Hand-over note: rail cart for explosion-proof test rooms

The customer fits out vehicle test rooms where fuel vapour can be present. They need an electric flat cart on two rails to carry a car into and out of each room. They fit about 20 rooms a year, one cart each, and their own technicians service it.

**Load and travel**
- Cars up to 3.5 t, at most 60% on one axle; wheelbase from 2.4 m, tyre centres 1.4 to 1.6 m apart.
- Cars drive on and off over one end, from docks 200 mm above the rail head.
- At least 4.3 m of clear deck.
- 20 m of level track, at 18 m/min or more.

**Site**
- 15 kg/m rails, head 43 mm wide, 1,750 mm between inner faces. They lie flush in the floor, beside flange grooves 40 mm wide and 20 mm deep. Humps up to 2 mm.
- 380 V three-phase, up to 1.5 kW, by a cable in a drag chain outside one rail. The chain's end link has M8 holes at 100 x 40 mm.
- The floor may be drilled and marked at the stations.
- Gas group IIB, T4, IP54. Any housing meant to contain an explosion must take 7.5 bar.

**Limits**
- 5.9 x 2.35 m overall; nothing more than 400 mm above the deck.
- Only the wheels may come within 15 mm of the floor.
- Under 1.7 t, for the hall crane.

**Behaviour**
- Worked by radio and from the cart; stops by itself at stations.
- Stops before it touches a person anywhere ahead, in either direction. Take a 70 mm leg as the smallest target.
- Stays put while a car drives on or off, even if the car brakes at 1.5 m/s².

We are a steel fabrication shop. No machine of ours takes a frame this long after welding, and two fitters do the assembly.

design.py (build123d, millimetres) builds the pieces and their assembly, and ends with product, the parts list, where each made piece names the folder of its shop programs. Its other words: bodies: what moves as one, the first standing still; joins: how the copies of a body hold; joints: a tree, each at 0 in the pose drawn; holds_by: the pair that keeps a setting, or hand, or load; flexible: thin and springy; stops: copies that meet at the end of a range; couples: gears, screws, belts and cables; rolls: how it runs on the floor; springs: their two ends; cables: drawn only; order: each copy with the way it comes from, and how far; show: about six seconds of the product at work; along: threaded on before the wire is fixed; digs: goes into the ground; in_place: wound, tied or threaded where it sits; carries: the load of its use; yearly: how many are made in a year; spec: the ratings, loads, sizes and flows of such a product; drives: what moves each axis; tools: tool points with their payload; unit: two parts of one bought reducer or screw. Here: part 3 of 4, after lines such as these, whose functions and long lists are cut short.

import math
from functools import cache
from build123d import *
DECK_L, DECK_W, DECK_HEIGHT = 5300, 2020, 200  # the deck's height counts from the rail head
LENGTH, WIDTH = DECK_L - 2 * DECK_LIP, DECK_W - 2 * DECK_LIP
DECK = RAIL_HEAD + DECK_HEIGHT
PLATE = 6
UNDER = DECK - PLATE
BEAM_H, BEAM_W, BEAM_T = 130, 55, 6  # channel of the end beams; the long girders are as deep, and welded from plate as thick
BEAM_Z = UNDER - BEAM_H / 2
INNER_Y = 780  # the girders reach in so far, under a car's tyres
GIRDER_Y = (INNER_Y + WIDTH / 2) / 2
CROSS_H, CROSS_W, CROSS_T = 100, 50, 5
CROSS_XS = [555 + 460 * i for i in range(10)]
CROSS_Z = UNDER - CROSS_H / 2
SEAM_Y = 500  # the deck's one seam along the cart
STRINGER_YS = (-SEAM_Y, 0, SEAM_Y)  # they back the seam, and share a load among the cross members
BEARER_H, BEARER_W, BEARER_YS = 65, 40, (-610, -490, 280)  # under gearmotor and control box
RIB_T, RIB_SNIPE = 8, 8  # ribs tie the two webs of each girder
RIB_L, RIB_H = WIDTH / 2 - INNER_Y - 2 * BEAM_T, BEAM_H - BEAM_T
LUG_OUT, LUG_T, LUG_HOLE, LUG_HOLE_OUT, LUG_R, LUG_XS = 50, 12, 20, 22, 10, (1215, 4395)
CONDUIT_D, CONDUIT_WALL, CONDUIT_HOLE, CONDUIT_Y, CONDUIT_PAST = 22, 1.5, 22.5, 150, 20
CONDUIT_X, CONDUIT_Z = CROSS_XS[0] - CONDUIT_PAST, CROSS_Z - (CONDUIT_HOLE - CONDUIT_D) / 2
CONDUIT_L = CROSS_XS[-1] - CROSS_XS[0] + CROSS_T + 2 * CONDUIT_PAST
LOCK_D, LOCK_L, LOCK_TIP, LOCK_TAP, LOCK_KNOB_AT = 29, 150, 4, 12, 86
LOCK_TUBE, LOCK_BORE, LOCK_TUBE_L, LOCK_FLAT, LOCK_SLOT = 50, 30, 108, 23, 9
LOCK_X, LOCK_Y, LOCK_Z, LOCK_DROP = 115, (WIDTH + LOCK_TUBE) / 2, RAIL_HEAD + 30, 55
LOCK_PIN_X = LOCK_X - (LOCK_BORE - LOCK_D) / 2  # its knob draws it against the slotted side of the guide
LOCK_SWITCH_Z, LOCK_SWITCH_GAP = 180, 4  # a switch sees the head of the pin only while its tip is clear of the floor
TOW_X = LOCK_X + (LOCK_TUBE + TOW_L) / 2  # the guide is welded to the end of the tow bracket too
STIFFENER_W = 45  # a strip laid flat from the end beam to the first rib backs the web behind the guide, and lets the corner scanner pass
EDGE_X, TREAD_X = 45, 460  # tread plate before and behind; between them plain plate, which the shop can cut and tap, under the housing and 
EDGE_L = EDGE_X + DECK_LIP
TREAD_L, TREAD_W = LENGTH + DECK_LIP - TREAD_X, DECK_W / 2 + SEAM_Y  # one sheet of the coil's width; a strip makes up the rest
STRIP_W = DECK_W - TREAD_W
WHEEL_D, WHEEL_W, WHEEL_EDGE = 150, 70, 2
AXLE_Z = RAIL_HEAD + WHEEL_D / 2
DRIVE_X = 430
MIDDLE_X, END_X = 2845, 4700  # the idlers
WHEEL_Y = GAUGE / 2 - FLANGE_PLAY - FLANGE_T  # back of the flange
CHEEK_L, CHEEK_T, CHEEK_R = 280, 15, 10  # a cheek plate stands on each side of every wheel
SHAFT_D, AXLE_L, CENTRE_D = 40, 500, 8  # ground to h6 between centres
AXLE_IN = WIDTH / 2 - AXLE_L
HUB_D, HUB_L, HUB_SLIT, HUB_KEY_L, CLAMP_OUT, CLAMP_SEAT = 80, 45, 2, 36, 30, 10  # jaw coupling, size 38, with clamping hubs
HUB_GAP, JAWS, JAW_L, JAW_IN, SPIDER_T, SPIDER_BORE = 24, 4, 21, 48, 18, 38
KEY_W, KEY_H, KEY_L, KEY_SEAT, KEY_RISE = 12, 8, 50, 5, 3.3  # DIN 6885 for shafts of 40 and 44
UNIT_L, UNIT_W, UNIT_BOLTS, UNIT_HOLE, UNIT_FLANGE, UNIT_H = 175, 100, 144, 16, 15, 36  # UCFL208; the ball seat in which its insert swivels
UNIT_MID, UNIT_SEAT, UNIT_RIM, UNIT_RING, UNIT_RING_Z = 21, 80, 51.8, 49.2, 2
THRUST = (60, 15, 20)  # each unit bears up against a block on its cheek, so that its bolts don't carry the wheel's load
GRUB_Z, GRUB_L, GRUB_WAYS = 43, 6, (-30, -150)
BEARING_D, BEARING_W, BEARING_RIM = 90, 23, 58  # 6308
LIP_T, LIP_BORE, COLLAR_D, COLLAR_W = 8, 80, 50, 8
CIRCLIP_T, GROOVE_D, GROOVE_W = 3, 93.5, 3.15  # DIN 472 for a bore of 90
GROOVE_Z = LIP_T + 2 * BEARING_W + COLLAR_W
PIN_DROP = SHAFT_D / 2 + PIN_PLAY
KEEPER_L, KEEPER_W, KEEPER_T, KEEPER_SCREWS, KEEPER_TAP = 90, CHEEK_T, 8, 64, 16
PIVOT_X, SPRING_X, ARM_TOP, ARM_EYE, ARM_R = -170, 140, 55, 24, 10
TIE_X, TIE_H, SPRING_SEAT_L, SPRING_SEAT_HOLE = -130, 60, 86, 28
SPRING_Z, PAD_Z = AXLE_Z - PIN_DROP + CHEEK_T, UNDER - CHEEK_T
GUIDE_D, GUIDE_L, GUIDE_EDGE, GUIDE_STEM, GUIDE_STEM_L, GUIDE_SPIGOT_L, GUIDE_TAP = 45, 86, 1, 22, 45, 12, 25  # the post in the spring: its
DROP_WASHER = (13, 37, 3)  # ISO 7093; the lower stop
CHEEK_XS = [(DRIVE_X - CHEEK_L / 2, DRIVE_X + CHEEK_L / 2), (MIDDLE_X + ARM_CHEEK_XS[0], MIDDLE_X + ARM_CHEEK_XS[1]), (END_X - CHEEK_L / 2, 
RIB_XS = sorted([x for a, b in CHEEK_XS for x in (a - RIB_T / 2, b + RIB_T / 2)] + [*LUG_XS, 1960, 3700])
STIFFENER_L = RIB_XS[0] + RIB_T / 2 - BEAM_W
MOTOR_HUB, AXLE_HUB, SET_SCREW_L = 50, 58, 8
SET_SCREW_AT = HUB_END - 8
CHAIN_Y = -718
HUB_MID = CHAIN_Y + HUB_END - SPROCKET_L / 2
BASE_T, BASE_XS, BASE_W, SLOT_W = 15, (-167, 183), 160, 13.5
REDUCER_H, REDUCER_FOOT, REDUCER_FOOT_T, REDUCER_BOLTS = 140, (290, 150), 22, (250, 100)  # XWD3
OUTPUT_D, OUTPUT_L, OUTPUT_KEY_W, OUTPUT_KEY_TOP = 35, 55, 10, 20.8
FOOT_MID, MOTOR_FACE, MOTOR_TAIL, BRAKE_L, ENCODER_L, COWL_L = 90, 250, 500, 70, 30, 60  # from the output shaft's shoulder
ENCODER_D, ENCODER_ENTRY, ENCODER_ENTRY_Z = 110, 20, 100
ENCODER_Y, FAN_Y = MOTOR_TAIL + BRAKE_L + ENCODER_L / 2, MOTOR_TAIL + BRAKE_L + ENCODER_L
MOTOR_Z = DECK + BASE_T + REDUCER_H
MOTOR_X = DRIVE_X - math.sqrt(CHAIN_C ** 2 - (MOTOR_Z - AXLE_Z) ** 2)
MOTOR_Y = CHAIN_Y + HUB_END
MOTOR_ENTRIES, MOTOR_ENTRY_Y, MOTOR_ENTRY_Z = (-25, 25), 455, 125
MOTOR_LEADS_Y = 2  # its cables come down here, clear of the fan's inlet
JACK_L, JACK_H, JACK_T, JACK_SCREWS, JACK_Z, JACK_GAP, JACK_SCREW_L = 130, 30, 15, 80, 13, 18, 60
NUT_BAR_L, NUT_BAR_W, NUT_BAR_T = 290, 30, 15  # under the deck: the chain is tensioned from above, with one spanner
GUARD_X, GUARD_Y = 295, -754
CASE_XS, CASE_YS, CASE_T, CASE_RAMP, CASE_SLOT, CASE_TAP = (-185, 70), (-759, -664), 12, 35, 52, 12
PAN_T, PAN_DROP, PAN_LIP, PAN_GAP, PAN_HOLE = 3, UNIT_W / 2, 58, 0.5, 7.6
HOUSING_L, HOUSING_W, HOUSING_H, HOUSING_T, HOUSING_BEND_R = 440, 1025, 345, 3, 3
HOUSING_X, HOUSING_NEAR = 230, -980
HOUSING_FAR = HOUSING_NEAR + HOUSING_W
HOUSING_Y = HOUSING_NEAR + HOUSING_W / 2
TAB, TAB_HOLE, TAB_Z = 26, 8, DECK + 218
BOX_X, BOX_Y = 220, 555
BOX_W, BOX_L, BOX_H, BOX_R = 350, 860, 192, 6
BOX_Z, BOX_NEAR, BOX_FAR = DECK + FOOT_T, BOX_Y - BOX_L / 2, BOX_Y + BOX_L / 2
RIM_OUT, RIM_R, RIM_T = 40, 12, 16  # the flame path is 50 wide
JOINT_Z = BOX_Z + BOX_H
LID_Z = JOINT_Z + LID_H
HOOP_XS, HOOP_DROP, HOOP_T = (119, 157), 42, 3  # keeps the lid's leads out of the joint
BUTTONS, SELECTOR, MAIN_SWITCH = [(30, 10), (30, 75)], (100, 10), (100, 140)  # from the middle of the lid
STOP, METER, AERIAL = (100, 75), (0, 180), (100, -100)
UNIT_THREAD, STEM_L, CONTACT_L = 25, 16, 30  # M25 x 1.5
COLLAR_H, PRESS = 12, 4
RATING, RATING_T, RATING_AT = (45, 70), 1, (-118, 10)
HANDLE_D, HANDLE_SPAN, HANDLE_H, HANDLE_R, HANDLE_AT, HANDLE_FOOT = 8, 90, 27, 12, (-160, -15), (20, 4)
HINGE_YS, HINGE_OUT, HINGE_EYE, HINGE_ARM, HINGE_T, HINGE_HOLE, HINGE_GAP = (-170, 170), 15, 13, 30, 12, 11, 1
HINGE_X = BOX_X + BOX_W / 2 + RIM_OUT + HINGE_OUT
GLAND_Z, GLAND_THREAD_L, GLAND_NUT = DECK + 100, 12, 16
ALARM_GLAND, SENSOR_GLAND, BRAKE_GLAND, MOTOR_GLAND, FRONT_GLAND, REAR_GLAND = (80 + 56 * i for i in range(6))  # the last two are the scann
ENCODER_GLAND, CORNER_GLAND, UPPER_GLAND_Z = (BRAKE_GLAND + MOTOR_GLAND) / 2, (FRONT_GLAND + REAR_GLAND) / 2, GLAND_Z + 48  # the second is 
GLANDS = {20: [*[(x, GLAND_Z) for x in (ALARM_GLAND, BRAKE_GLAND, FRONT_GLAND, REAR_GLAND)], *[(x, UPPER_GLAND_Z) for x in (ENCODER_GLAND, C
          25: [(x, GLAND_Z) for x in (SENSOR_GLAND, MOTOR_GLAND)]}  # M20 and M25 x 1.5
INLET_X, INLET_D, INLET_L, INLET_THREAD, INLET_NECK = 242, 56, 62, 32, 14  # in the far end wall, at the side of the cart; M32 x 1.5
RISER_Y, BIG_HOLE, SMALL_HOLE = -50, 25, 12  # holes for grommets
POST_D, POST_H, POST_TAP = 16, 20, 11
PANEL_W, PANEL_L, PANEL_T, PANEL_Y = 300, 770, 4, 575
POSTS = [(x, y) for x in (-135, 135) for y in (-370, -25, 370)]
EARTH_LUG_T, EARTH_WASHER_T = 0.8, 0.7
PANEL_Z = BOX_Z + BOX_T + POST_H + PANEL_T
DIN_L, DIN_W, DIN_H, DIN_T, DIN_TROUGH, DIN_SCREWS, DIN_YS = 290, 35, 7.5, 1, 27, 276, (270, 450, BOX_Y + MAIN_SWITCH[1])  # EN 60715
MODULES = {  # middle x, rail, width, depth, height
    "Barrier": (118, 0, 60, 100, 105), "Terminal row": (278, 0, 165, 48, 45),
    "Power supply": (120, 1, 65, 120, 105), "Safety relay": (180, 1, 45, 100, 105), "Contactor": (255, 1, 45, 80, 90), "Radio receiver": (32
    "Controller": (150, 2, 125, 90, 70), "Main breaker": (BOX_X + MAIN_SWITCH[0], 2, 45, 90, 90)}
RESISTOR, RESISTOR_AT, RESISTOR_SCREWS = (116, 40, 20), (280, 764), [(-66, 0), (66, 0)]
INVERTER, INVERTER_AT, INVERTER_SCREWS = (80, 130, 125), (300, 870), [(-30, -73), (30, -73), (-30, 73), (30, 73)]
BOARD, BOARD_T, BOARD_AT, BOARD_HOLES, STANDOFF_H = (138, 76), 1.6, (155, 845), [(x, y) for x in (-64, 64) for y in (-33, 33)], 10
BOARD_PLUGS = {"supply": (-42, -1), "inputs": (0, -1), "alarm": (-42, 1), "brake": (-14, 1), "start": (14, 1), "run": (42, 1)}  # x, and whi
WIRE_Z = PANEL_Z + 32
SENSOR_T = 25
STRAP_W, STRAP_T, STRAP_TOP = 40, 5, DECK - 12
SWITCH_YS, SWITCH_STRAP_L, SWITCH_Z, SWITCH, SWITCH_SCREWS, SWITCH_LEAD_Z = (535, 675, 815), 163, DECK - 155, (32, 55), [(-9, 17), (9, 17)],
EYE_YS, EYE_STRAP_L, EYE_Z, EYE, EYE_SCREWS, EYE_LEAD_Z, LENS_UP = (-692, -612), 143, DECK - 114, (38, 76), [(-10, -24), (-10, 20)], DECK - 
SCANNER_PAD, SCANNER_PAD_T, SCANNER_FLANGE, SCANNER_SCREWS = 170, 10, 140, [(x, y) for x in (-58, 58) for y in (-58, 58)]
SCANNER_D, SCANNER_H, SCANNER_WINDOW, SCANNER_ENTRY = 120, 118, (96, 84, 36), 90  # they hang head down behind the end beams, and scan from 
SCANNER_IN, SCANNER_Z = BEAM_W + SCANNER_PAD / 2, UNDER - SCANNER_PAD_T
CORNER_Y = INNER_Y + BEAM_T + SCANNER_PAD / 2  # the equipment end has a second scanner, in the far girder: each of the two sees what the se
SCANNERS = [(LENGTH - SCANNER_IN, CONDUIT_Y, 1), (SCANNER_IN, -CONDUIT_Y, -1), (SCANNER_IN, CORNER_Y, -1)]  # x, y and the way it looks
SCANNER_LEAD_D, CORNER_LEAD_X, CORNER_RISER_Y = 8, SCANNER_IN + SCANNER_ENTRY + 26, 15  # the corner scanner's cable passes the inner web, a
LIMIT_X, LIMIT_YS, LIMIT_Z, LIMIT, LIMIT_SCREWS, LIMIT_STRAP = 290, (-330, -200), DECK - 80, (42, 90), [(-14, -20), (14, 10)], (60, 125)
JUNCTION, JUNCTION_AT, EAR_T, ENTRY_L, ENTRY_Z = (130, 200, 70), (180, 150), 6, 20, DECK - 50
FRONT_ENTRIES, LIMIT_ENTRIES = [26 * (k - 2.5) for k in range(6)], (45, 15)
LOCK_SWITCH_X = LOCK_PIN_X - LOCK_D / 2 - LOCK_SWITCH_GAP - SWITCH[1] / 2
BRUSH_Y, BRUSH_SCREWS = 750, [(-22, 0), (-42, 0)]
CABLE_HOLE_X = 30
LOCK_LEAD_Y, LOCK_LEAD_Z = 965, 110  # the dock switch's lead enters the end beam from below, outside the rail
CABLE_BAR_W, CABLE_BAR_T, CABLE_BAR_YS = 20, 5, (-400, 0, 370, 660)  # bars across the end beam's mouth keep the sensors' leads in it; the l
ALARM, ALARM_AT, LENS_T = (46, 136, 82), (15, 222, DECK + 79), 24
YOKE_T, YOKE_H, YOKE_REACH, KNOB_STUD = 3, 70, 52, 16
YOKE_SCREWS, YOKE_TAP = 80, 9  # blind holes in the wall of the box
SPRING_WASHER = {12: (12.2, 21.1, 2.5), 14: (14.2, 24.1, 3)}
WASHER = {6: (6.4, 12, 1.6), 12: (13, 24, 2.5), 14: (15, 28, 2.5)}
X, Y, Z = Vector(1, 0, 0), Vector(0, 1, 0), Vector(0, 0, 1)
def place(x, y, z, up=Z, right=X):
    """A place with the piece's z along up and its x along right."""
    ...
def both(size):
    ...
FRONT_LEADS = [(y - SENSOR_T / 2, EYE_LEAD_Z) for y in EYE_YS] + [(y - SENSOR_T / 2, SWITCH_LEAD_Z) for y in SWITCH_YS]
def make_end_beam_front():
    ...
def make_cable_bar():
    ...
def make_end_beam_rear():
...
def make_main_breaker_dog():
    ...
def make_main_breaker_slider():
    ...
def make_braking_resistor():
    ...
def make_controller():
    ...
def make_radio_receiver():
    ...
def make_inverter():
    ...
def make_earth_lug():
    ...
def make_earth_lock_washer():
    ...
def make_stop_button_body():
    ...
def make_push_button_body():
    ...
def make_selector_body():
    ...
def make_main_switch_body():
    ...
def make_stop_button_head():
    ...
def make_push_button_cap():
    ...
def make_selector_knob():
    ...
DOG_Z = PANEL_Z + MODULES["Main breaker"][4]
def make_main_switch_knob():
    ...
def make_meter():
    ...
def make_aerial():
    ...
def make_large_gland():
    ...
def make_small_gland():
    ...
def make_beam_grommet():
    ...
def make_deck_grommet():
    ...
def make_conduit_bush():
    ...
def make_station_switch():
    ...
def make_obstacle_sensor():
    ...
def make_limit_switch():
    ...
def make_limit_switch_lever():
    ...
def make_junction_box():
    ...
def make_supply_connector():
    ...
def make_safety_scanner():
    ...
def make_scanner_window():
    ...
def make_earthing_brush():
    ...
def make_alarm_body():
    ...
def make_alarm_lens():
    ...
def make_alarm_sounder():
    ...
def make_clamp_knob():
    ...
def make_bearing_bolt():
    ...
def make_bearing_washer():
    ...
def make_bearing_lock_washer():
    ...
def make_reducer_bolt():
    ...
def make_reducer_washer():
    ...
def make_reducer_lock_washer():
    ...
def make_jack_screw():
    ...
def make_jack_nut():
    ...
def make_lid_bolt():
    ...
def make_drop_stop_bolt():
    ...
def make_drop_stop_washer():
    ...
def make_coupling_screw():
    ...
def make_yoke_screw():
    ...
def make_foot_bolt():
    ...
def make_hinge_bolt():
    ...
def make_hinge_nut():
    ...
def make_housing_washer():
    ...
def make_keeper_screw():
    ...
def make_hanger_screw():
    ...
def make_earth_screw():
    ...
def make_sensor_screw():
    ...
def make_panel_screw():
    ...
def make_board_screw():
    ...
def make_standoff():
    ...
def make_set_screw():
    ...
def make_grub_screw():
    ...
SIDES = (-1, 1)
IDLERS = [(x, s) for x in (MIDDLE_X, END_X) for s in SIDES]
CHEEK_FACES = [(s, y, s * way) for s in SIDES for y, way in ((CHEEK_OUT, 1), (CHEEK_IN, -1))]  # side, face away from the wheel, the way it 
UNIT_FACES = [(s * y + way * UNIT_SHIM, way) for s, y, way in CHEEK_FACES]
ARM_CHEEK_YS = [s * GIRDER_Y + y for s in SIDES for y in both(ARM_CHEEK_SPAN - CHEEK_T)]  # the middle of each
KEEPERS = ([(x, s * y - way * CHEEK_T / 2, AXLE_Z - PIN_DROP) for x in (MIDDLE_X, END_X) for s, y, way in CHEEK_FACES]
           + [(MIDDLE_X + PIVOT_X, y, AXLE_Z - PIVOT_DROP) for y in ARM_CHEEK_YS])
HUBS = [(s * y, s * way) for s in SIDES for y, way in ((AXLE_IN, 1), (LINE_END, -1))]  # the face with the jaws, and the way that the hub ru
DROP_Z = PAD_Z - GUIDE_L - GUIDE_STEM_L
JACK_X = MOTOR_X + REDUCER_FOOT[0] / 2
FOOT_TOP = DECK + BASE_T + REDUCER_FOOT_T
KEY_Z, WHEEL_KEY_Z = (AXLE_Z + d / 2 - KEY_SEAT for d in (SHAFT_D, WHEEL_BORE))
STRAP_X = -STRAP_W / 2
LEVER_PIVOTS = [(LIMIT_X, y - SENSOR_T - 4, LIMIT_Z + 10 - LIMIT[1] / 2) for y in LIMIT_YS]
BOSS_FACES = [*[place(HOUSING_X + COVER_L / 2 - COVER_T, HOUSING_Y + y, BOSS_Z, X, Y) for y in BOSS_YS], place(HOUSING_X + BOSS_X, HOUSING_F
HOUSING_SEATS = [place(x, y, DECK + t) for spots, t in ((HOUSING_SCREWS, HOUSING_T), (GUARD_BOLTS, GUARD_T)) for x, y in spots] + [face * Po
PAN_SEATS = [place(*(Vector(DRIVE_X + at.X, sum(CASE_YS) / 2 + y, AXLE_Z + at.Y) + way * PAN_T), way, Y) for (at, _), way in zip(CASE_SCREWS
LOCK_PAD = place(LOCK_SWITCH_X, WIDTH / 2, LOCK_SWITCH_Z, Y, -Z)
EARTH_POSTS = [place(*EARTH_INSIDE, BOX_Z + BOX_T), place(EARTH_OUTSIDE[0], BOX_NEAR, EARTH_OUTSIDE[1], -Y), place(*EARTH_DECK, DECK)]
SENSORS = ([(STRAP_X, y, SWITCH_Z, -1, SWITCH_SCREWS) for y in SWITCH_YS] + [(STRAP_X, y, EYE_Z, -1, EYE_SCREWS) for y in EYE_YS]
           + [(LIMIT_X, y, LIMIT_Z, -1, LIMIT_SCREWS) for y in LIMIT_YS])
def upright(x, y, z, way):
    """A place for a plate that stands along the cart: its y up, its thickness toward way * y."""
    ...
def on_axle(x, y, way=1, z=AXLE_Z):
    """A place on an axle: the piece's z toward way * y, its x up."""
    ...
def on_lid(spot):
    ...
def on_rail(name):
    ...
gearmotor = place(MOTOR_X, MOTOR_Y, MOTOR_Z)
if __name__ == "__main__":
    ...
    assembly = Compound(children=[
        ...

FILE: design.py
        place(0, 0, BEAM_Z, X, Y) * make_end_beam_front(),  # End beam front-1
        place(LENGTH, 0, BEAM_Z, -X, -Y) * make_end_beam_rear(),  # End beam rear-1
        *[place(x, 0, CROSS_Z, X, Y) * make_cross_member() for x in CROSS_XS],  # Cross member
        *[upright(x + CROSS_T, y + RIB_T / 2, UNDER, -1) * make_stringer() for y in STRINGER_YS for x in CROSS_XS[:-1]],  # Stringer
        *[upright(CROSS_XS[-1] + CROSS_T, y + RIB_T / 2, UNDER, -1) * make_end_stringer() for y in STRINGER_YS],  # End stringer
        *[place(BEAM_W, y, UNDER - BEARER_H / 2, Y) * make_bearer() for y in BEARER_YS],  # Bearer
        *[place(x - RIB_T / 2, s * GIRDER_Y, UNDER - RIB_H / 2, X, Y) * make_rib() for s in SIDES for x in RIB_XS],  # Rib
        place(BEAM_W + STIFFENER_L / 2, WIDTH / 2 - BEAM_T - STIFFENER_W / 2, UNDER - BEAM_H) * make_dock_stiffener(),  # Dock stiffener-1
        *[place(BEAM_W, y, BEAM_Z, X, Z) * make_cable_bar() for y in CABLE_BAR_YS],  # Cable bar
        *[place(x - s * LUG_T / 2, s * WIDTH / 2, BEAM_Z, X * s, Y * s) * make_lug() for s in SIDES for x in LUG_XS],  # Lug
        upright(TOW_X, WIDTH / 2 + CROSS_W, BEAM_Z, -1) * make_tow_bracket(),  # Tow bracket-1
        place(LOCK_X, LOCK_Y, LOCK_Z, -X, Z) * make_dock_pin_guide(),  # Dock pin guide-1

        LOCK_PAD * make_dock_switch_pad(),  # Dock switch pad-1
        *[upright(DRIVE_X, s * y, AXLE_Z, -way) * make_drive_cheek() for s, y, way in CHEEK_FACES],  # Drive cheek
        *[upright(DRIVE_X, s * y, AXLE_Z + (UNIT_W + THRUST[1]) / 2, way) * make_thrust_block() for s, y, way in CHEEK_FACES],  # Thrust block
        *[upright(END_X, s * y, AXLE_Z, -way) * make_idler_cheek() for s, y, way in CHEEK_FACES],  # Idler cheek
        *[upright(MIDDLE_X + PIVOT_X, y + CHEEK_T / 2, AXLE_Z, -1) * make_arm_cheek() for y in ARM_CHEEK_YS],  # Arm cheek
        *[place(MIDDLE_X + SPRING_X, s * GIRDER_Y, PAD_Z) * make_spring_pad() for s in SIDES],  # Spring pad
        *[place(MIDDLE_X + SPRING_X, s * GIRDER_Y, PAD_Z, -Z) * make_spring_post() for s in SIDES],  # Spring post
        place(CONDUIT_X, CONDUIT_Y, CONDUIT_Z) * make_conduit(),  # Conduit-1
        place(0, 0, UNDER) * make_equipment_plate(),  # Equipment plate-1
        place(TREAD_X + TREAD_L / 2, SEAM_Y - TREAD_W / 2, UNDER) * make_tread_plate(),  # Tread plate-1
        place(TREAD_X + TREAD_L / 2, SEAM_Y + STRIP_W / 2, UNDER) * make_tread_strip(),  # Tread strip-1
        place(EDGE_X - EDGE_L / 2, 0, UNDER) * make_tread_edge(),  # Tread edge-1
        *[upright(STRAP_X, y + STRAP_T, SWITCH_STRAP_Z, -1) * make_switch_strap() for y in SWITCH_YS],  # Switch strap
        *[upright(STRAP_X, y + STRAP_T, EYE_STRAP_Z, -1) * make_sensor_strap() for y in EYE_YS],  # Sensor strap
        *[place(x, y, SCANNER_Z) * make_scanner_pad() for x, y, _ in SCANNERS],  # Scanner pad
        *[upright(LIMIT_X, y + STRAP_T, LIMIT_STRAP_Z, -1) * make_limit_switch_strap() for y in LIMIT_YS],  # Limit switch strap
        place(MOTOR_X, MOTOR_Y + FOOT_MID, DECK) * make_motor_base(),  # Motor base-1
        place(JACK_X + JACK_GAP, MOTOR_Y + FOOT_MID, DECK + BASE_T + JACK_H / 2, X, Y) * make_jack_block(),  # Jack block-1

        *[place(DRIVE_X, 0, AXLE_Z, Z, Y * s) * make_wheel_axle() for s in SIDES],  # Wheel axle
        place(DRIVE_X, 0, AXLE_Z, Z, Y) * make_line_shaft(),  # Line shaft-1
        *[on_axle(DRIVE_X, y, way) * make_coupling_hub() for y, way in HUBS],  # Coupling hub
        *[on_axle(DRIVE_X, s * (AXLE_IN - HUB_GAP / 2)) * make_coupling_spider() for s in SIDES],  # Coupling spider
        *[on_axle(DRIVE_X, y, way) * place(-CLAMP_OUT, CLAMP_SEAT, HUB_L / 2, Y) * make_coupling_screw() for y, way in HUBS],  # Coupling screw
        *[place(DRIVE_X, y + way * HUB_L / 2, KEY_Z, Z, Y) * make_coupling_key() for y, way in HUBS],  # Coupling key
        *[on_axle(DRIVE_X, s * WHEEL_Y, s) * make_drive_wheel() for s in SIDES],  # Drive wheel
        *[upright(DRIVE_X, s * y, AXLE_Z, way) * make_bearing_shim() for s, y, way in CHEEK_FACES],  # Bearing shim
        *[upright(DRIVE_X, y, AXLE_Z, way) * make_bearing_unit_housing() for y, way in UNIT_FACES],  # Bearing unit housing
        *[upright(DRIVE_X, y, AXLE_Z, way) * make_bearing_unit_outer_ring() for y, way in UNIT_FACES],  # Bearing unit outer ring
        *[upright(DRIVE_X, y, AXLE_Z, way) * make_bearing_unit_inner_ring() for y, way in UNIT_FACES],  # Bearing unit inner ring
        *[upright(DRIVE_X, y, AXLE_Z, way) * place(*(grub * (SHAFT_D / 2 + GRUB_L) + Z * GRUB_Z), grub, Z) * make_grub_screw() for y, way in UNIT_FACES for grub in GRUBS],  # Grub screw
        *[upright(DRIVE_X + x, y + way * UNIT_FLANGE, AXLE_Z, way) * make_bearing_washer() for y, way in UNIT_FACES for x in both(UNIT_BOLTS)],  # Bearing washer
        *[upright(DRIVE_X + x, y + way * (UNIT_FLANGE + WASHER[14][2]), AXLE_Z, way) * make_bearing_lock_washer() for y, way in UNIT_FACES for x in both(UNIT_BOLTS)],  # Bearing lock washer
        *[upright(DRIVE_X + x, y + way * (UNIT_FLANGE + WASHER[14][2] + SPRING_WASHER[14][2]), AXLE_Z, way) * make_bearing_bolt() for y, way in UNIT_FACES for x in both(UNIT_BOLTS)],  # Bearing bolt
        on_axle(DRIVE_X, CHAIN_Y) * make_axle_sprocket(),  # Axle sprocket-1
        *[place(DRIVE_X, y, z, Z, Y) * make_axle_key() for y, z in (*[(y, WHEEL_KEY_Z) for y in both(2 * WHEEL_Y + WHEEL_W)], (HUB_MID, KEY_Z))],  # Axle key
        place(DRIVE_X + SHAFT_D / 2 + SET_SCREW_L, CHAIN_Y + SET_SCREW_AT, AXLE_Z, X, Y) * make_set_screw(),  # Set screw-1
        *[on_axle(x, s * WHEEL_Y, s) * make_idler_wheel() for x, s in IDLERS],  # Idler wheel
        *[upright(x, s * (WHEEL_Y + WHEEL_W / 2), AXLE_Z, s) * make_idler_pin() for x, s in IDLERS],  # Idler pin
        *[on_axle(x, s * (WHEEL_Y + z), s) * make_idler_bearing_outer_ring() for x, s in IDLERS for z in (LIP_T, GROOVE_Z - BEARING_W)],  # Idler bearing outer ring
        *[on_axle(x, s * (WHEEL_Y + z), s) * make_idler_bearing_inner_ring() for x, s in IDLERS for z in (LIP_T, GROOVE_Z - BEARING_W)],  # Idler bearing inner ring
        *[on_axle(x, s * (WHEEL_Y + GROOVE_Z + (GROOVE_W - CIRCLIP_T) / 2), s) * make_circlip() for x, s in IDLERS],  # Circlip
        *[place(*spot, -Z) * make_keeper() for spot in KEEPERS],  # Keeper
        *[place(x + dx, y, z - KEEPER_T, -Z) * make_keeper_screw() for x, y, z in KEEPERS for dx in both(KEEPER_SCREWS)],  # Keeper screw
        *[upright(MIDDLE_X, s * y + (1 - way) * CHEEK_T / 2, AXLE_Z, -1) * make_swing_arm_plate() for s, y, way in CHEEK_FACES],  # Swing arm plate
        *[place(MIDDLE_X + TIE_X, s * GIRDER_Y, AXLE_Z + (ARM_TOP - PIN_DROP) / 2, X, Z) * make_arm_tie() for s in SIDES],  # Arm tie
        *[place(MIDDLE_X + SPRING_X, s * GIRDER_Y, AXLE_Z - PIN_DROP) * make_spring_seat() for s in SIDES],  # Spring seat
        *[upright(MIDDLE_X + PIVOT_X, s * y, AXLE_Z, way) * make_pivot_bush() for s, y, way in CHEEK_FACES],  # Pivot bush
        *[upright(MIDDLE_X + PIVOT_X, s * GIRDER_Y, AXLE_Z, s) * make_pivot_pin() for s in SIDES],  # Pivot pin
        *[place(MIDDLE_X + SPRING_X, s * GIRDER_Y, SPRING_Z) * make_wheel_spring() for s in SIDES],  # Wheel spring
        *[place(MIDDLE_X + SPRING_X, s * GIRDER_Y, DROP_Z, -Z) * make_drop_stop_washer() for s in SIDES],  # Drop stop washer
        *[place(MIDDLE_X + SPRING_X, s * GIRDER_Y, DROP_Z - DROP_WASHER[2], -Z) * make_drop_stop_bolt() for s in SIDES],  # Drop stop bolt

        gearmotor * make_reducer_housing(),  # Reducer housing-1
        gearmotor * make_reducer_output(),  # Reducer output-1
        gearmotor * make_motor_stator(),  # Motor stator-1
        gearmotor * make_motor_rotor(),  # Motor rotor-1
        gearmotor * make_motor_brake(),  # Motor brake-1
        gearmotor * make_motor_encoder(),  # Motor encoder-1
        gearmotor * make_motor_cowl(),  # Motor cowl-1
        place(MOTOR_X, MOTOR_Y - OUTPUT_L / 2, MOTOR_Z + OUTPUT_D / 2 - KEY_SEAT, Z, Y) * make_output_key(),  # Output key-1
        on_axle(MOTOR_X, CHAIN_Y, z=MOTOR_Z) * make_motor_sprocket(),  # Motor sprocket-1
        place(MOTOR_X + OUTPUT_D / 2 + SET_SCREW_L, CHAIN_Y + SET_SCREW_AT, MOTOR_Z, X, Y) * make_set_screw(),  # Set screw-2
        on_axle(MOTOR_X, CHAIN_Y, z=MOTOR_Z) * make_chain(),  # Chain-1
        *[place(x, y, FOOT_TOP) * make_reducer_washer() for x, y in REDUCER_SCREWS],  # Reducer washer
        *[place(x, y, FOOT_TOP + WASHER[12][2]) * make_reducer_lock_washer() for x, y in REDUCER_SCREWS],  # Reducer lock washer
        *[place(x, y, FOOT_TOP + WASHER[12][2] + SPRING_WASHER[12][2]) * make_reducer_bolt() for x, y in REDUCER_SCREWS],  # Reducer bolt
        *[place(MOTOR_X, MOTOR_Y + FOOT_MID + y, UNDER - NUT_BAR_T) * make_nut_bar() for y in both(REDUCER_BOLTS[1])],  # Nut bar
        *[place(JACK_X + JACK_SCREW_L, MOTOR_Y + FOOT_MID + y, DECK + BASE_T + JACK_Z, X, Y) * make_jack_screw() for y in both(JACK_SCREWS)],  # Jack screw
        *[place(JACK_X + JACK_GAP + JACK_T, MOTOR_Y + FOOT_MID + y, DECK + BASE_T + JACK_Z, X, Y) * make_jack_nut() for y in both(JACK_SCREWS)],  # Jack nut
        place(GUARD_X, GUARD_Y, DECK) * make_chain_guard(),  # Chain guard-1
        *[upright(DRIVE_X, y, AXLE_Z, -1) * make_chain_case_side() for y in (CASE_YS[0] + CASE_T, CASE_YS[1])],  # Chain case side
        place(DRIVE_X, sum(CASE_YS) / 2, AXLE_Z - PAN_DROP, Z, -Y) * make_chain_pan(),  # Chain pan-1
        *[seat * make_housing_washer() for seat in PAN_SEATS],  # Chain pan washer
        *[seat * Pos(0, 0, WASHER[6][2]) * make_hanger_screw() for seat in PAN_SEATS],  # Chain pan screw

        place(HOUSING_X - HOUSING_L / 2, HOUSING_Y, DECK + HOUSING_H / 2, X, Y) * make_housing_front(),  # Housing front-1
        place(HOUSING_X + HOUSING_L / 2 - HOUSING_T, HOUSING_Y, DECK + HOUSING_H / 2, X, Y) * make_housing_back(),  # Housing back-1
        place(HOUSING_X, HOUSING_NEAR, DECK) * make_housing_side(),  # Housing side-1
        place(HOUSING_X, HOUSING_FAR, DECK, Z, -X) * make_housing_cable_side(),  # Housing cable side-1
        place(HOUSING_X - HOUSING_L / 2, HOUSING_FAR + TAB / 2, TAB_Z, X, Y) * make_housing_tab(),  # Housing tab-1
        place(HOUSING_X, HOUSING_Y, DECK + HOUSING_H) * make_housing_lid(),  # Housing lid-1
        *[spot * make_post() for spot in (EARTH_POSTS[2], *[face * Pos(0, 0, -POST_H) for face in BOSS_FACES])],  # Boss
        *[seat * make_housing_washer() for seat in HOUSING_SEATS],  # Housing washer
        *[seat * Pos(0, 0, WASHER[6][2]) * make_hanger_screw() for seat in HOUSING_SEATS],  # Housing screw

        place(BOX_X, BOX_Y, BOX_Z) * make_control_box(),  # Control box-1
        *[place(x, y, UNDER, -Z) * make_foot_bolt() for x, y in BOX_BOLTS],  # Foot bolt
        place(BOX_X, BOX_Y, JOINT_Z) * make_control_box_lid(),  # Control box lid-1
        *[place(BOX_X + x, BOX_Y + y, JOINT_Z + RIM_T) * make_reducer_washer() for x, y in LID_BOLTS],  # Lid washer
        *[place(BOX_X + x, BOX_Y + y, JOINT_Z + RIM_T + WASHER[12][2]) * make_lid_bolt() for x, y in LID_BOLTS],  # Lid bolt
        *[place(HINGE_X, BOX_Y + y - HINGE_GAP / 2 - HINGE_T, JOINT_Z, -Y) * make_hinge_bolt() for y in HINGE_YS],  # Hinge bolt
        *[place(HINGE_X, BOX_Y + y + HINGE_GAP / 2 + HINGE_T, JOINT_Z, Y) * make_hinge_nut() for y in HINGE_YS],  # Hinge nut
        place(BOX_X + HANDLE_AT[0], BOX_Y + HANDLE_AT[1], LID_Z, Z, Y) * make_handle(),  # Handle-1
        on_lid(RATING_AT) * make_rating_plate(),  # Rating plate-1
        on_lid(STOP) * make_stop_button_body(),  # Emergency stop body-1
        on_lid(STOP) * make_stop_button_head(),  # Emergency stop head-1
        *[on_lid(spot) * make_push_button_body() for spot in BUTTONS],  # Push button body
        *[on_lid(spot) * make_push_button_cap() for spot in BUTTONS],  # Push button cap
        on_lid(SELECTOR) * make_selector_body(),  # Selector body-1
        on_lid(SELECTOR) * make_selector_knob(),  # Selector knob-1
        on_lid(MAIN_SWITCH) * make_main_switch_body(),  # Main switch body-1
        on_lid(MAIN_SWITCH) * make_main_switch_knob(),  # Main switch knob-1
        on_lid(METER) * make_meter(),  # Meter-1
        on_lid(AERIAL) * make_aerial(),  # Aerial-1
        *[upright(x, BOX_NEAR, z, -1) * make_large_gland() for x, z in GLANDS[25]],  # Large gland
        *[upright(x, BOX_NEAR, z, -1) * make_small_gland() for x, z in GLANDS[20]],  # Small gland
        place(BOX_X - BOX_W / 2, *ALARM_AT[1:], -X, Z) * make_alarm_yoke(),  # Alarm yoke-1
        *[place(BOX_X - BOX_W / 2 - YOKE_T, ALARM_AT[1] + y, ALARM_AT[2], -X, Z) * make_yoke_screw() for y in both(YOKE_SCREWS)],  # Yoke screw
        place(*ALARM_AT) * make_alarm_body(),  # Alarm body-1
        place(ALARM_AT[0] - ALARM[0] / 2, *ALARM_AT[1:], -X, Y) * make_alarm_lens(),  # Alarm lens-1
        place(ALARM_AT[0] - ALARM[0] / 2 - LENS_T + 1, *ALARM_AT[1:], -X, Y) * make_alarm_sounder(),  # Alarm sounder-1
        *[upright(ALARM_AT[0], ALARM_AT[1] + s * (ALARM[1] / 2 + YOKE_T), ALARM_AT[2], s) * make_clamp_knob() for s in SIDES],  # Clamp knob
        place(LOCK_X - LOCK_FLAT, LOCK_Y, LOCK_Z + LOCK_KNOB_AT, -X, Z) * make_clamp_knob(),  # Clamp knob-3
        place(LOCK_PIN_X, LOCK_Y, LOCK_Z, -X, Z) * make_dock_pin(),  # Dock pin-1

        *[post * Pos(0, 0, POST_H) * make_earth_lug() for post in EARTH_POSTS],  # Earth lug
        *[post * Pos(0, 0, POST_H + EARTH_LUG_T) * make_earth_lock_washer() for post in EARTH_POSTS],  # Earth lock washer
        *[post * Pos(0, 0, POST_H + EARTH_LUG_T + EARTH_WASHER_T) * make_earth_screw() for post in EARTH_POSTS],  # Earth screw
        place(BOX_X, PANEL_Y, PANEL_Z - PANEL_T) * make_mounting_plate(),  # Mounting plate-1
        *[place(BOX_X + x, PANEL_Y + y, PANEL_Z) * make_hanger_screw() for x, y in POSTS],  # Post screw
        *[place(BOX_X, y, PANEL_Z) * make_din_rail() for y in DIN_YS],  # DIN rail
        *[place(x, y, PANEL_Z + t) * make_panel_screw() for spots, t in ((DIN_BOLTS, DIN_T), (UNIT_SCREWS, 3)) for x, y in spots],  # Panel screw
        on_rail("Barrier") * make_barrier(),  # Barrier-1
        on_rail("Terminal row") * make_terminal_row(),  # Terminal row-1
        on_rail("Power supply") * make_power_supply(),  # Power supply-1
        on_rail("Safety relay") * make_safety_relay(),  # Safety relay-1
        on_rail("Contactor") * make_contactor(),  # Contactor-1
        on_rail("Main breaker") * make_main_breaker(),  # Main breaker-1
        place(BOX_X + MAIN_SWITCH[0], BOX_Y + MAIN_SWITCH[1], DOG_Z) * make_main_breaker_dog(),  # Main breaker dog-1
        place(BOX_X + MAIN_SWITCH[0], BOX_Y + MAIN_SWITCH[1], DOG_Z) * make_main_breaker_slider(),  # Main breaker slider-1
        on_rail("Controller") * make_controller(),  # Controller-1
        on_rail("Radio receiver") * make_radio_receiver(),  # Radio receiver-1
        place(*INVERTER_AT, PANEL_Z) * make_inverter(),  # Inverter-1
        place(*RESISTOR_AT, PANEL_Z) * make_braking_resistor(),  # Braking resistor-1
        *[place(x, y, PANEL_Z) * make_standoff() for x, y in around(BOARD_AT, BOARD_HOLES)],  # Standoff
        place(*BOARD_AT, PANEL_Z + STANDOFF_H) * make_relay_board(),  # Relay board-1
        *[place(x, y, PANEL_Z + STANDOFF_H + BOARD_T) * make_board_screw() for x, y in around(BOARD_AT, BOARD_HOLES)],  # Board screw

        *[upright(x, y, z, way) * make_station_switch() for x, y, z, way, _ in SENSORS[:3]],  # Station switch
        *[upright(x, y, z, way) * make_obstacle_sensor() for x, y, z, way, _ in SENSORS[3:5]],  # Obstacle sensor
        *[upright(x, y, z, way) * make_limit_switch() for x, y, z, way, _ in SENSORS[5:]],  # Limit switch
        *[upright(*pivot, -1) * make_limit_switch_lever() for pivot in LEVER_PIVOTS],  # Limit switch lever
        *[upright(x - way * dx, y + way * SENSOR_T, z + dz, way) * make_sensor_screw() for x, y, z, way, screws in SENSORS for dx, dz in screws],  # Sensor screw
        LOCK_PAD * Pos(0, 0, LUG_T) * make_station_switch(),  # Dock pin switch-1
        *[LOCK_PAD * Pos(x, y, LUG_T + SENSOR_T) * make_sensor_screw() for x, y in SWITCH_SCREWS],  # Dock switch screw
        place(*JUNCTION_AT, UNDER) * make_junction_box(),  # Junction box-1
        upright(INLET_X, BOX_FAR, GLAND_Z, 1) * make_supply_connector(),  # Supply connector-1
        *[place(x, y, SCANNER_Z, -Z, X * way) * make_safety_scanner() for x, y, way in SCANNERS],  # Safety scanner
        *[place(x, y, SCANNER_Z - SCANNER_H, -Z) * make_scanner_window() for x, y, _ in SCANNERS],  # Scanner window
        *[place(x, y, SCANNER_Z - EAR_T, -Z) * make_hanger_screw() for spot in SCANNERS for x, y in around(spot, SCANNER_SCREWS)],  # Scanner screw
        place(DRIVE_X, BRUSH_Y, UNDER) * make_earthing_brush(),  # Earthing brush-1
        *[place(x, y, UNDER - EAR_T, -Z) * make_hanger_screw() for x, y in HANGER_SCREWS],  # Hanger screw
        *[place(0, y, z, X, Y) * make_beam_grommet() for y, z in FRONT_LEADS],  # Beam grommet
        upright(CABLE_HOLE_X, INNER_Y, SWITCH_LEAD_Z, 1) * make_beam_grommet(),  # Beam grommet-6
        upright(CABLE_HOLE_X, INNER_Y, LOCK_LEAD_Z, 1) * make_beam_grommet(),  # Beam grommet-7
        place(CABLE_HOLE_X, LOCK_LEAD_Y, UNDER - BEAM_H) * make_beam_grommet(),  # Beam grommet-8
        *[place(x, y, UNDER) * make_deck_grommet() for x, y in RISERS],  # Deck grommet
        upright(CORNER_LEAD_X, INNER_Y, CROSS_Z, 1) * make_deck_grommet(),  # Deck grommet-5
        *[place(x, CONDUIT_Y, CONDUIT_Z, way, Y) * make_conduit_bush() for x, way in ((CONDUIT_X, X), (CONDUIT_X + CONDUIT_L, -X))],  # Conduit bush
    ])


# ================================================================ Product
def copies(name, count, first=1):
    return [f"{name}-{i}" for i in range(first, first + count)]


def made(names, material, finish):
    return {name: {"folder": name.lower().replace(" ", "_"), "material": material, "finish": finish} for name in names}


def unit(name, material, finish, grams, *threads):
    return {"bought": name, "material": material, "finish": finish, "grams": grams, **({"threads": list(threads)} if threads else {})}


def thread(male, d, pitch, start, end):
    return {"male": male, "d": d, "pitch": pitch, "from": start, "to": end}


def put(names, way=Z, travel=200, **more):
    return {"put": [names] if isinstance(names, str) else list(names), "from": list(way), "travel": travel, **more}


def group(name, steps, way, travel):
    return [{"group": name, "steps": steps}, put("@" + name, way, travel)]


def cable(d, finish, *corners):
    """A cable in straight runs, bent at each corner with a radius of a little over three diameters."""
    points = [Vector(c) for c in corners]
    ways = [(b - a).normalized() for a, b in zip(points, points[1:])]
    through = [(points[0], ways[0])]
    for corner, before, after in zip(points[1:], ways, ways[1:]):
        lead = 3.2 * d * math.tan(math.radians(before.get_angle(after)) / 2)
        through += [(corner - before * lead, before), (corner + after * lead, after)]
    through.append((points[-1], ways[-1]))
    return {"d": d, "finish": finish, "through": [["frame", [round(v, 2) for v in at], [round(v, 3) for v in way]] for at, way in through]}

def lead(name, side, across=0, up=0):
    """Where a wire enters a unit on a DIN rail: on its -y or +y side, or (side 0) on top."""
    x, rail, _, depth, height = MODULES[name]
    return (x + across, DIN_YS[rail] + side * depth / 2, WIRE_Z + up) if side else (x + across, DIN_YS[rail] + up, PANEL_Z + height)


def wire(d, finish, start, end, *lanes):
    """A wire that leaves and arrives along y. lanes: the y of a cross run, then in turn the x and y of each further run."""
    corners, (x, y, z) = [start], start
    for i, lane in enumerate(lanes):
        x, y = (lane, y) if i % 2 else (x, lane)
        corners.append((x, y, z))
    return cable(d, finish, *corners, (end[0], y, end[2]), end)


def lid_lead(k, spot, end):
    """From a unit in the lid to the hinge side, along it through the hoop, and back: slack enough for the open lid."""
    x, y, top = BOX_X + spot[0], BOX_Y + spot[1], LID_Z - STEM_L - CONTACT_L
    side, turn, z = BOX_X + HOOP_XS[0] + 7 + 4.3 * k, BOX_Y - 260 - 5 * k, top - 13 - 4 * k
    return cable(4, GREY, (x, y, top), (x, y, z), (side, y, z), (side, turn, z), (end[0], turn, z), (end[0], end[1], z), end)


def earth_end(k):
    return tuple((EARTH_POSTS[k] * Pos(-20, 0, POST_H + 3)).position)


def plug(name):
    x, edge = BOARD_PLUGS[name]
    return BOARD_AT[0] + x, BOARD_AT[1] + edge * (BOARD[1] / 2 - 3), PANEL_Z + STANDOFF_H + BOARD_T + 4


def inside(x, end, z=GLAND_Z):
    """From a gland to a terminal in line with it."""
    return (x, BOX_NEAR + 40, z), (end[0], end[1] - 20, end[2]), end


def front_lead(y, hole_z, top, lane, entry):
    x, way = JUNCTION_AT[0] - JUNCTION[0] / 2 - ENTRY_L, JUNCTION_AT[1] + entry
    beyond = [(lane, INNER_Y - 30, hole_z)] if y > INNER_Y else []
    return cable(4, BLACK, (STRAP_X, y, top), (STRAP_X, y, hole_z), (lane, y, hole_z), *beyond, (lane, way, ENTRY_Z), (x, way, ENTRY_Z))


def on_inverter(side, across, up):
    return INVERTER_AT[0] + across, INVERTER_AT[1] + side * INVERTER[1] / 2, WIRE_Z + up


def terminal(x):
    """The terminal in line with a gland."""
    return lead("Terminal row", -1, min(max(x - MODULES["Terminal row"][0], -75), 75))


def from_riser(x, z):
    return (x, RISER_Y, z), (x, RISER_Y, GLAND_Z)


def limit_lead(y, lane, back, entry):
    x, end = JUNCTION_AT[0] + entry, JUNCTION_AT[1] - JUNCTION[1] / 2 - ENTRY_L
    return cable(5, BLACK, (LIMIT_X + LIMIT[0] / 2 + 8, y, ENTRY_Z), (lane, y, ENTRY_Z), (lane, back, ENTRY_Z), (x, back, ENTRY_Z), (x, end, ENTRY_Z))


def dock_lead():
    """From the dock pin's switch round the outer web, up into the end beam, and along inside it."""
    (x, y), start, side, low, lane = JUNCTION_AT, LOCK_SWITCH_X - SWITCH[1] / 2 - 8, WIDTH / 2 + LUG_T + SENSOR_T / 2, UNDER - BEAM_H - 15, BEAM_W + 15
    return cable(4, BLACK, (start, side, LOCK_SWITCH_Z), (start - 14, side, LOCK_SWITCH_Z), (start - 14, side, low), (CABLE_HOLE_X, LOCK_LEAD_Y, low), (CABLE_HOLE_X, LOCK_LEAD_Y, LOCK_LEAD_Z),
                 (CABLE_HOLE_X, y + 180, LOCK_LEAD_Z), (lane, y + 115, BEAM_Z - 10), (lane, y + FRONT_ENTRIES[-1], ENTRY_Z), (x - JUNCTION[0] / 2 - ENTRY_L, y + FRONT_ENTRIES[-1], ENTRY_Z))


def scanner_lead(k, gland):
    x, y, way = SCANNERS[k]
    return cable(SCANNER_LEAD_D, BLACK, (x - way * SCANNER_ENTRY, y, CROSS_Z), (gland, y, CROSS_Z), *from_riser(gland, CROSS_Z), *inside(gland, terminal(gland)))


def corner_scanner_lead():
    """Out through the inner web, under the control box's bearer, to which it is tied, and up to its gland."""
    low = UNDER - BEARER_H - SCANNER_LEAD_D / 2 - 1
    return cable(SCANNER_LEAD_D, BLACK, (SCANNER_IN + SCANNER_ENTRY, CORNER_Y, CROSS_Z), (CORNER_LEAD_X, CORNER_Y, CROSS_Z), (CORNER_LEAD_X, INNER_Y - 60, CROSS_Z),
                 (FRONT_GLAND, BEARER_YS[-1] + 2 * BEARER_W, low), (CORNER_GLAND, CORNER_RISER_Y, low), (CORNER_GLAND, CORNER_RISER_Y, UPPER_GLAND_Z),
                 *inside(CORNER_GLAND, terminal(CORNER_GLAND), UPPER_GLAND_Z))


def motor_lead(d, gland, entry):
    x, z = MOTOR_X + entry, MOTOR_Z + MOTOR_ENTRY_Z
    return cable(d, BLACK, (x, MOTOR_Y + MOTOR_ENTRY_Y, z), (x, MOTOR_LEADS_Y, z), (gland, MOTOR_LEADS_Y, GLAND_Z), *inside(gland, terminal(gland)))


def encoder_lead():
    y, z, end = MOTOR_Y + ENCODER_Y, MOTOR_Z + MOTOR_ENTRY_Z, lead("Safety relay", -1, 10, 36)
    return cable(7, BLACK, (MOTOR_X, y, MOTOR_Z + ENCODER_ENTRY_Z), (MOTOR_X, y, z), (MOTOR_X, MOTOR_LEADS_Y, z), (ENCODER_GLAND, MOTOR_LEADS_Y, UPPER_GLAND_Z),
                 (ENCODER_GLAND, end[1] - 120, UPPER_GLAND_Z), (end[0], end[1] - 40, end[2]), end)


YELLOW, PRIMER, LIGHT = "#f7c600 paint", "#2c2e2d paint", "#bdb8b6 paint"
BLACK, GREY, RED, BLUE, EARTH = "black rubber", "grey plastic", "red plastic", "blue plastic", "#9ac21c plastic"
STEEL, BRIGHT = "mild steel S235", "bright steel"
GEARMOTOR = "flameproof gearmotor Ex d IIB T4: cycloidal reducer XWD3 29:1, induction motor 1.1 kW 380 V 1420 rpm 7.4 N m with thermistors, spring-applied brake set to 6 N m 24 V, two-channel sine encoder"
UCFL, BALLS = "two-bolt flange ball bearing UCFL208, bore 40", "ball bearing 6308-2RS C4, 40 x 90 x 23"
STOP_UNIT = "flameproof emergency stop button M25, 42 mm head, twist release, 2 NC"
BUTTON_UNIT, SELECTOR_UNIT = "flameproof push button M25, momentary, 2 NO", "flameproof selector switch M25, 3 positions, spring return to the middle, 2 NO each way"
MAIN_UNIT, BREAKER = "flameproof rotary handle M25 for a main switch, padlockable, with shaft", "circuit breaker and isolator with rotary drive and floating coupling, 3 poles, 10 A"
ENCLOSURE = "certified flameproof enclosure Ex d IIB, steel, 860 x 350 x 250, with hinged lid, entries tapped to order"
SCANNER_UNIT = "flameproof safety laser scanner Ex d IIB, 24 V 7 W, 2 safety outputs, switched fields to 3 m"  # its beams lie 0.25 degrees apart or closer
ALARM_UNIT, LIMIT_UNIT = "flameproof sounder and beacon 24 V 6 W", "flameproof roller lever limit switch, 1 NC + 1 NO"
STEM = thread(True, UNIT_THREAD, 1.5, [0, 0, 0], [0, 0, -STEM_L])
SET_THREAD = lambda bore, hub: thread(False, 8, 1.25, [0, hub / 2, SET_SCREW_AT], [0, bore / 2, SET_SCREW_AT])
OUTWARD = [Y * way for _, _, way in CHEEK_FACES]
GIRDERS = [(f"Outer web-{k}", f"Inner web-{k}") for k in (1, 2)]
WEBS = [plate for pair in GIRDERS for plate in pair]
RIBS = [copies("Rib", len(RIB_XS), 1 + k * len(RIB_XS)) for k in range(2)]
CHEEKS = [[copies(f"{name} cheek", 2, 1 + 2 * k) for name in ("Drive", "Arm", "Idler")] for k in range(2)]
CROSS = copies("Cross member", len(CROSS_XS))
STRINGERS = [copies("Stringer", len(CROSS) - 1, 1 + k * (len(CROSS) - 1)) + [f"End stringer-{k + 1}"] for k in range(len(STRINGER_YS))]
TREADS = ["Tread plate-1", "Tread strip-1"]
STRAPS = copies("Switch strap", 3) + copies("Sensor strap", 2)
CABLE_BARS = copies("Cable bar", len(CABLE_BAR_YS))
CONTROLS = [("emergency stop", "Emergency stop head-1", "Emergency stop body-1", STOP, "slide", [0, PRESS]),
            *[(name, f"Push button cap-{k + 1}", f"Push button body-{k + 1}", BUTTONS[k], "slide", [0, PRESS]) for k, name in enumerate(("reset button", "start button"))],
            ("direction selector", "Selector knob-1", "Selector body-1", SELECTOR, "hinge", [-45, 45]),  # held for reverse or forward; let go, it stops the cart
            ("main switch", "Main switch knob-1", "Main switch body-1", MAIN_SWITCH, "hinge", [0, 90])]
ARM_REACH, SEAT_TOP = SPRING_X - PIVOT_X, SPRING_Z - AXLE_Z


def arm_angle(reach, height, face):
    """The angle at which a face of the spring seat, so far above the pivot, meets an edge at that reach and height."""
    return round(math.degrees(math.atan2(height, reach) - math.asin(face / math.hypot(reach, height))), 2)


ARM_RANGE = [arm_angle(ARM_REACH + DROP_WASHER[1] / 2, DROP_Z - AXLE_Z, -PIN_DROP), arm_angle(ARM_REACH + GUIDE_D / 2 - GUIDE_EDGE, PAD_Z - GUIDE_L - AXLE_Z, SEAT_TOP)]
DIN_UNITS = [(f"{name}-1", f"DIN rail-{rail + 1}") for name, (_, rail, *_) in MODULES.items()]


def idler(k):
    out = Y * IDLERS[k - 1][1]
    rings = lambda n: [f"Idler bearing outer ring-{n}", f"Idler bearing inner ring-{n}"]
    return group(f"idler {k}", [put(f"Idler wheel-{k}"), put(rings(2 * k - 1), out, 80), put(f"Idler pin-{k}", out, 110), put(rings(2 * k), out, 60), put(f"Circlip-{k}", out, 40)], -Z, 150)


def bearing_unit(k, end):
    way = CHEEK_FACES[k - 1][2]
    return [put([f"Bearing unit {part}-{k}" for part in ("housing", "outer ring", "inner ring")], end, 340),
            *[put(screw, X * -way * grub.X + Z * grub.Y, 40) for screw, grub in zip(copies("Grub screw", 2, 2 * k - 1), GRUBS)]]


def coupling_hub(k):
    return [put(f"Coupling key-{k}", Z, 20), put(f"Coupling hub-{k}", Y * -HUBS[k - 1][1], 60), put(f"Coupling screw-{k}", X * HUBS[k - 1][1], 50)]


def wheel_axle(k, *sprocket_steps):
    out = Y * SIDES[k - 1]
    return group(f"wheel axle {k}", [put(f"Wheel axle-{k}"), put(f"Axle key-{k}", Z, 20), put(f"Drive wheel-{k}", out, 150),
                                     *bearing_unit(2 * k, -out), *bearing_unit(2 * k - 1, out), *sprocket_steps, *coupling_hub(2 * k - 1)], out, 40)


def keepers(count, first):
    return [put(copies("Keeper", count, first), -Z, 30), put(copies("Keeper screw", 2 * count, 2 * first - 1), -Z, 30)]


def swing_arm(k):
    out = Y * SIDES[k - 1]
    return group(f"swing arm {k}", [put(f"Swing arm plate-{2 * k}"), put([f"Arm tie-{k}", f"Spring seat-{k}"], out, 30), put(f"Swing arm plate-{2 * k - 1}", out, 30),
                                    put(f"Pivot bush-{2 * k - 1}", out, 30), put(f"Pivot bush-{2 * k}", -out, 30), put(f"Pivot pin-{k}", out, 150), *idler(k), *keepers(2, 2 * k - 1)], -Z, 170)


def housing_screws(count, first, way):
    return [put(copies(name, count, first), way, 20) for name in ("Housing washer", "Housing screw")]


def earthing(k, way):
    return [put(f"Earth {name}-{k}", way, 20) for name in ("lug", "lock washer", "screw")]


def girder(k):
    outer, inner = GIRDERS[k]
    return group(f"girder {k + 1}", [put(f"Bottom flange-{k + 1}"), put(RIBS[k]), *[put("Dock stiffener-1", -Z)] * k, put([plate for pair in CHEEKS[k] for plate in pair]), put(copies("Thrust block", 2, 1 + 2 * k)),
                                     put(f"Spring pad-{k + 1}"), put(f"Spring post-{k + 1}", -Z), put(inner, Y * -SIDES[k], 50), put(outer, Y * SIDES[k], 50)], Y * SIDES[k], 100)


WELDS = [
    *[(other, plate) for k in range(2) for other in (*RIBS[k], f"Bottom flange-{k + 1}") for plate in GIRDERS[k]],
    *[(rib, f"Bottom flange-{k + 1}") for k in range(2) for rib in RIBS[k][1:]],
    *[(plate, rib) for k in range(2) for (a, b), pair in zip(CHEEK_XS, CHEEKS[k]) for plate in pair for rib, at in zip(RIBS[k], RIB_XS) if a - RIB_T < at < b + RIB_T],
    *[(f"Thrust block-{k}", f"Drive cheek-{k}") for k in range(1, 5)],
    *[(f"Spring pad-{k + 1}", other) for k in range(2) for other in (*CHEEKS[k][1], f"Spring post-{k + 1}")],
    *[(f"Swing arm plate-{k}", f"{name}-{(k + 1) // 2}") for k in range(1, 5) for name in ("Arm tie", "Spring seat")],
    *[(member, inner) for member in CROSS for _, inner in GIRDERS],
    *[(stringer, member) for row in STRINGERS for k, stringer in enumerate(row) for member in (*CROSS, "End beam rear-1")[k:k + 2]],
    *[(end, beam) for end in ("End beam front-1", "End beam rear-1") for beam in WEBS],
    *[(bearer, other) for bearer in copies("Bearer", 3) for other in (CROSS[0], "End beam front-1")],
    *[("Conduit-1", member) for member in CROSS],
    *[(f"Lug-{k + 1}", GIRDERS[k // 2][0]) for k in range(4)], *[(other, GIRDERS[1][0]) for other in ("Tow bracket-1", "Dock pin guide-1", "Dock switch pad-1")],
    ("Dock pin guide-1", "Tow bracket-1"), *[("Dock stiffener-1", other) for other in (GIRDERS[1][0], RIBS[1][0], "End beam front-1")], *[(bar, "End beam front-1") for bar in CABLE_BARS],
    *[("Equipment plate-1", other) for other in ("End beam front-1", *WEBS, *copies("Bearer", 3), *copies("Limit switch strap", 2), *copies("Chain case side", 2), "Boss-1", "Motor base-1", *TREADS)],
    *[("Tread edge-1", other) for other in ("End beam front-1", "Equipment plate-1")], *[(pad, other) for pad in copies("Scanner pad", 2, 2) for other in ("End beam front-1", "Equipment plate-1")],
    *[(plate, other) for k, plate in enumerate(TREADS) for other in (*CROSS, "End beam rear-1", *GIRDERS[k])],
    *[(TREADS[0], stringer) for row in STRINGERS for stringer in row], *[(TREADS[1], other) for other in (*STRINGERS[2], TREADS[0])],
    *[(strap, "End beam front-1") for strap in STRAPS], *[("Scanner pad-1", other) for other in ("End beam rear-1", TREADS[0])],
    ("Jack block-1", "Motor base-1"),
    *[(wall, side) for wall in ("Housing front-1", "Housing back-1") for side in ("Housing side-1", "Housing cable side-1")], ("Housing tab-1", "Housing front-1"),
    *[(boss, "Housing back-1") for boss in copies("Boss", 2, 2)], ("Boss-4", "Housing cable side-1"),
]  # gas-shielded arc welds. Only the main seams are listed: the deck is also stitched to ribs and cheeks
# The cheeks are welded in a levelled jig, so that the four unsprung treads lie within 1 mm of one plane.


def tapped_holes(holes):
    return [thread(False, d, pitch, list(mouth), list(mouth + way * depth)) for d, pitch, mouth, way, depth in holes]


product = {
    "name": "Explosion-proof rail transfer cart",
    "yearly": 20,
    "pieces": {
        **made(["Outer web", "End beam front", "End beam rear", "Lug", "Tow bracket", "Equipment plate", "Switch strap", "Sensor strap", "Motor base", "Jack block",
                "Cross member", "Stringer", "End stringer", "Bearer", "Conduit", "Scanner pad", "Limit switch strap", "Dock pin guide", "Dock switch pad",
                "Chain guard", "Housing front", "Housing back", "Housing side", "Housing cable side", "Housing tab", "Housing lid"], STEEL, YELLOW),
        **made(["Inner web", "Bottom flange", "Rib", "Drive cheek", "Thrust block", "Idler cheek", "Arm cheek", "Spring pad", "Spring post", "Swing arm plate", "Arm tie", "Spring seat",
                "Chain case side", "Chain pan", "Cable bar", "Dock stiffener"], STEEL, PRIMER),
        **made(["Alarm yoke"], STEEL, LIGHT),
        "Boss": {"folder": "post", "material": STEEL, "finish": YELLOW},
        **made(["Drive wheel", "Idler wheel"], "alloy steel 42CrMo4", "steel"),
        **made(["Wheel axle", "Line shaft", "Idler pin", "Pivot pin"], "steel C45", BRIGHT), **made(["Dock pin"], "steel C45", "zinc steel"),
        **made(["Wheel spring"], "spring steel", PRIMER), **made(["Bearing shim"], "steel DC01", "blackened steel"),
        **made(["Keeper", "Nut bar"], STEEL, "zinc steel"), **made(["Mounting plate"], "galvanised steel DX51D", "zinc steel"),
        **made(["Rating plate"], "brass C260", "brass"), **made(["Relay board"], "FR4", "green"),
        "Tread plate": unit(f"hot-rolled checker plate S235, lentil pattern, {PLATE} thick, sheared to {TREAD_L} x {TREAD_W:g}", STEEL, YELLOW, 346400),
        "Tread strip": unit(f"hot-rolled checker plate S235, lentil pattern, {PLATE} thick, sheared to {TREAD_L} x {STRIP_W:g}", STEEL, YELLOW, 117000),
        "Tread edge": unit(f"hot-rolled checker plate S235, lentil pattern, {PLATE} thick, sheared to {EDGE_L} x {DECK_W}", STEEL, YELLOW, 5250),
        "Control box": unit(ENCLOSURE, "structural steel S355", LIGHT, 92300, *tapped_holes(BOX_THREADS)),
        "Control box lid": unit(ENCLOSURE, "structural steel S355", LIGHT, 54300, *tapped_holes(LID_THREADS)),
        "Handle": unit(ENCLOSURE, "stainless steel 304", "chrome", 70),
        "Coupling hub": unit("clamping hub of a jaw coupling, size 38, steel, bore 40 with keyway", "steel", "blackened steel", 1400,
                             thread(False, 8, 1.25, [-CLAMP_OUT, -HUB_SLIT / 2, HUB_L / 2], [-CLAMP_OUT, -math.sqrt(HUB_D ** 2 / 4 - CLAMP_OUT ** 2), HUB_L / 2])),
        "Coupling spider": unit("spider of a jaw coupling, size 38, 98 Shore A, 325 N m, antistatic", "TPU", RED, 50),
        "Coupling key": unit("parallel key DIN6885 A 12 x 8 x 36", "steel C45", BRIGHT, 25),
        "Pivot bush": unit("flanged composite plain bush ISO 3547, 20 x 23 x 16.5, flange 30, PTFE lined", "steel", "tin-plated", 16),
        "Drop stop washer": unit("large washer ISO7093 M12, 37 x 3", "steel", "zinc steel", 22),
        "Bearing unit housing": unit(UCFL, "cast iron", "#23282a paint", 980),
        "Bearing unit outer ring": unit(UCFL, "bearing steel 100Cr6", BRIGHT, 341),
        "Bearing unit inner ring": unit(UCFL, "bearing steel 100Cr6", BRIGHT, 279, *[thread(False, 8, 1.25, list(way * UNIT_RIM / 2 + Z * GRUB_Z), list(way * SHAFT_D / 2 + Z * GRUB_Z)) for way in GRUBS]),
        "Idler bearing outer ring": unit(BALLS, "bearing steel 100Cr6", BRIGHT, 420),
        "Idler bearing inner ring": unit(BALLS, "bearing steel 100Cr6", BRIGHT, 215),
        "Circlip": {**unit("bore circlip DIN 472 90 x 3, groove 93.5 x 3.15", "spring steel", "blackened steel", 36), "flexible": True},
        "Axle key": unit("parallel key DIN6885 A 12 x 8 x 50", "steel C45", BRIGHT, 36),
        "Output key": unit("parallel key DIN6885 A 10 x 8 x 50", "steel C45", BRIGHT, 30),
        "Axle sprocket": unit("sprocket 08B-3, triplex, 18 teeth, hardened, bore 40, keyway 12", "steel C45", "blackened steel", 780, SET_THREAD(SHAFT_D, AXLE_HUB)),
        "Motor sprocket": unit("sprocket 08B-3, triplex, 16 teeth, hardened, bore 35, keyway 10", "steel C45", "blackened steel", 600, SET_THREAD(OUTPUT_D, MOTOR_HUB)),
        "Chain": unit("roller chain 08B-3, triplex, 72 pitches", "steel", "grey steel", 1830),
        "Reducer housing": unit(GEARMOTOR, "cast iron", "#2d5f9a paint", 24000), "Reducer output": unit(GEARMOTOR, "steel", BRIGHT, 8000),
        "Motor stator": unit(GEARMOTOR, "cast iron", "#2d5f9a paint", 28000), "Motor rotor": unit(GEARMOTOR, "steel", BRIGHT, 5200),
        "Motor brake": unit(GEARMOTOR, "cast iron", PRIMER, 9500), "Motor encoder": unit(GEARMOTOR, "aluminium", PRIMER, 800), "Motor cowl": unit(GEARMOTOR, "mild steel", "#2d5f9a paint", 1150),
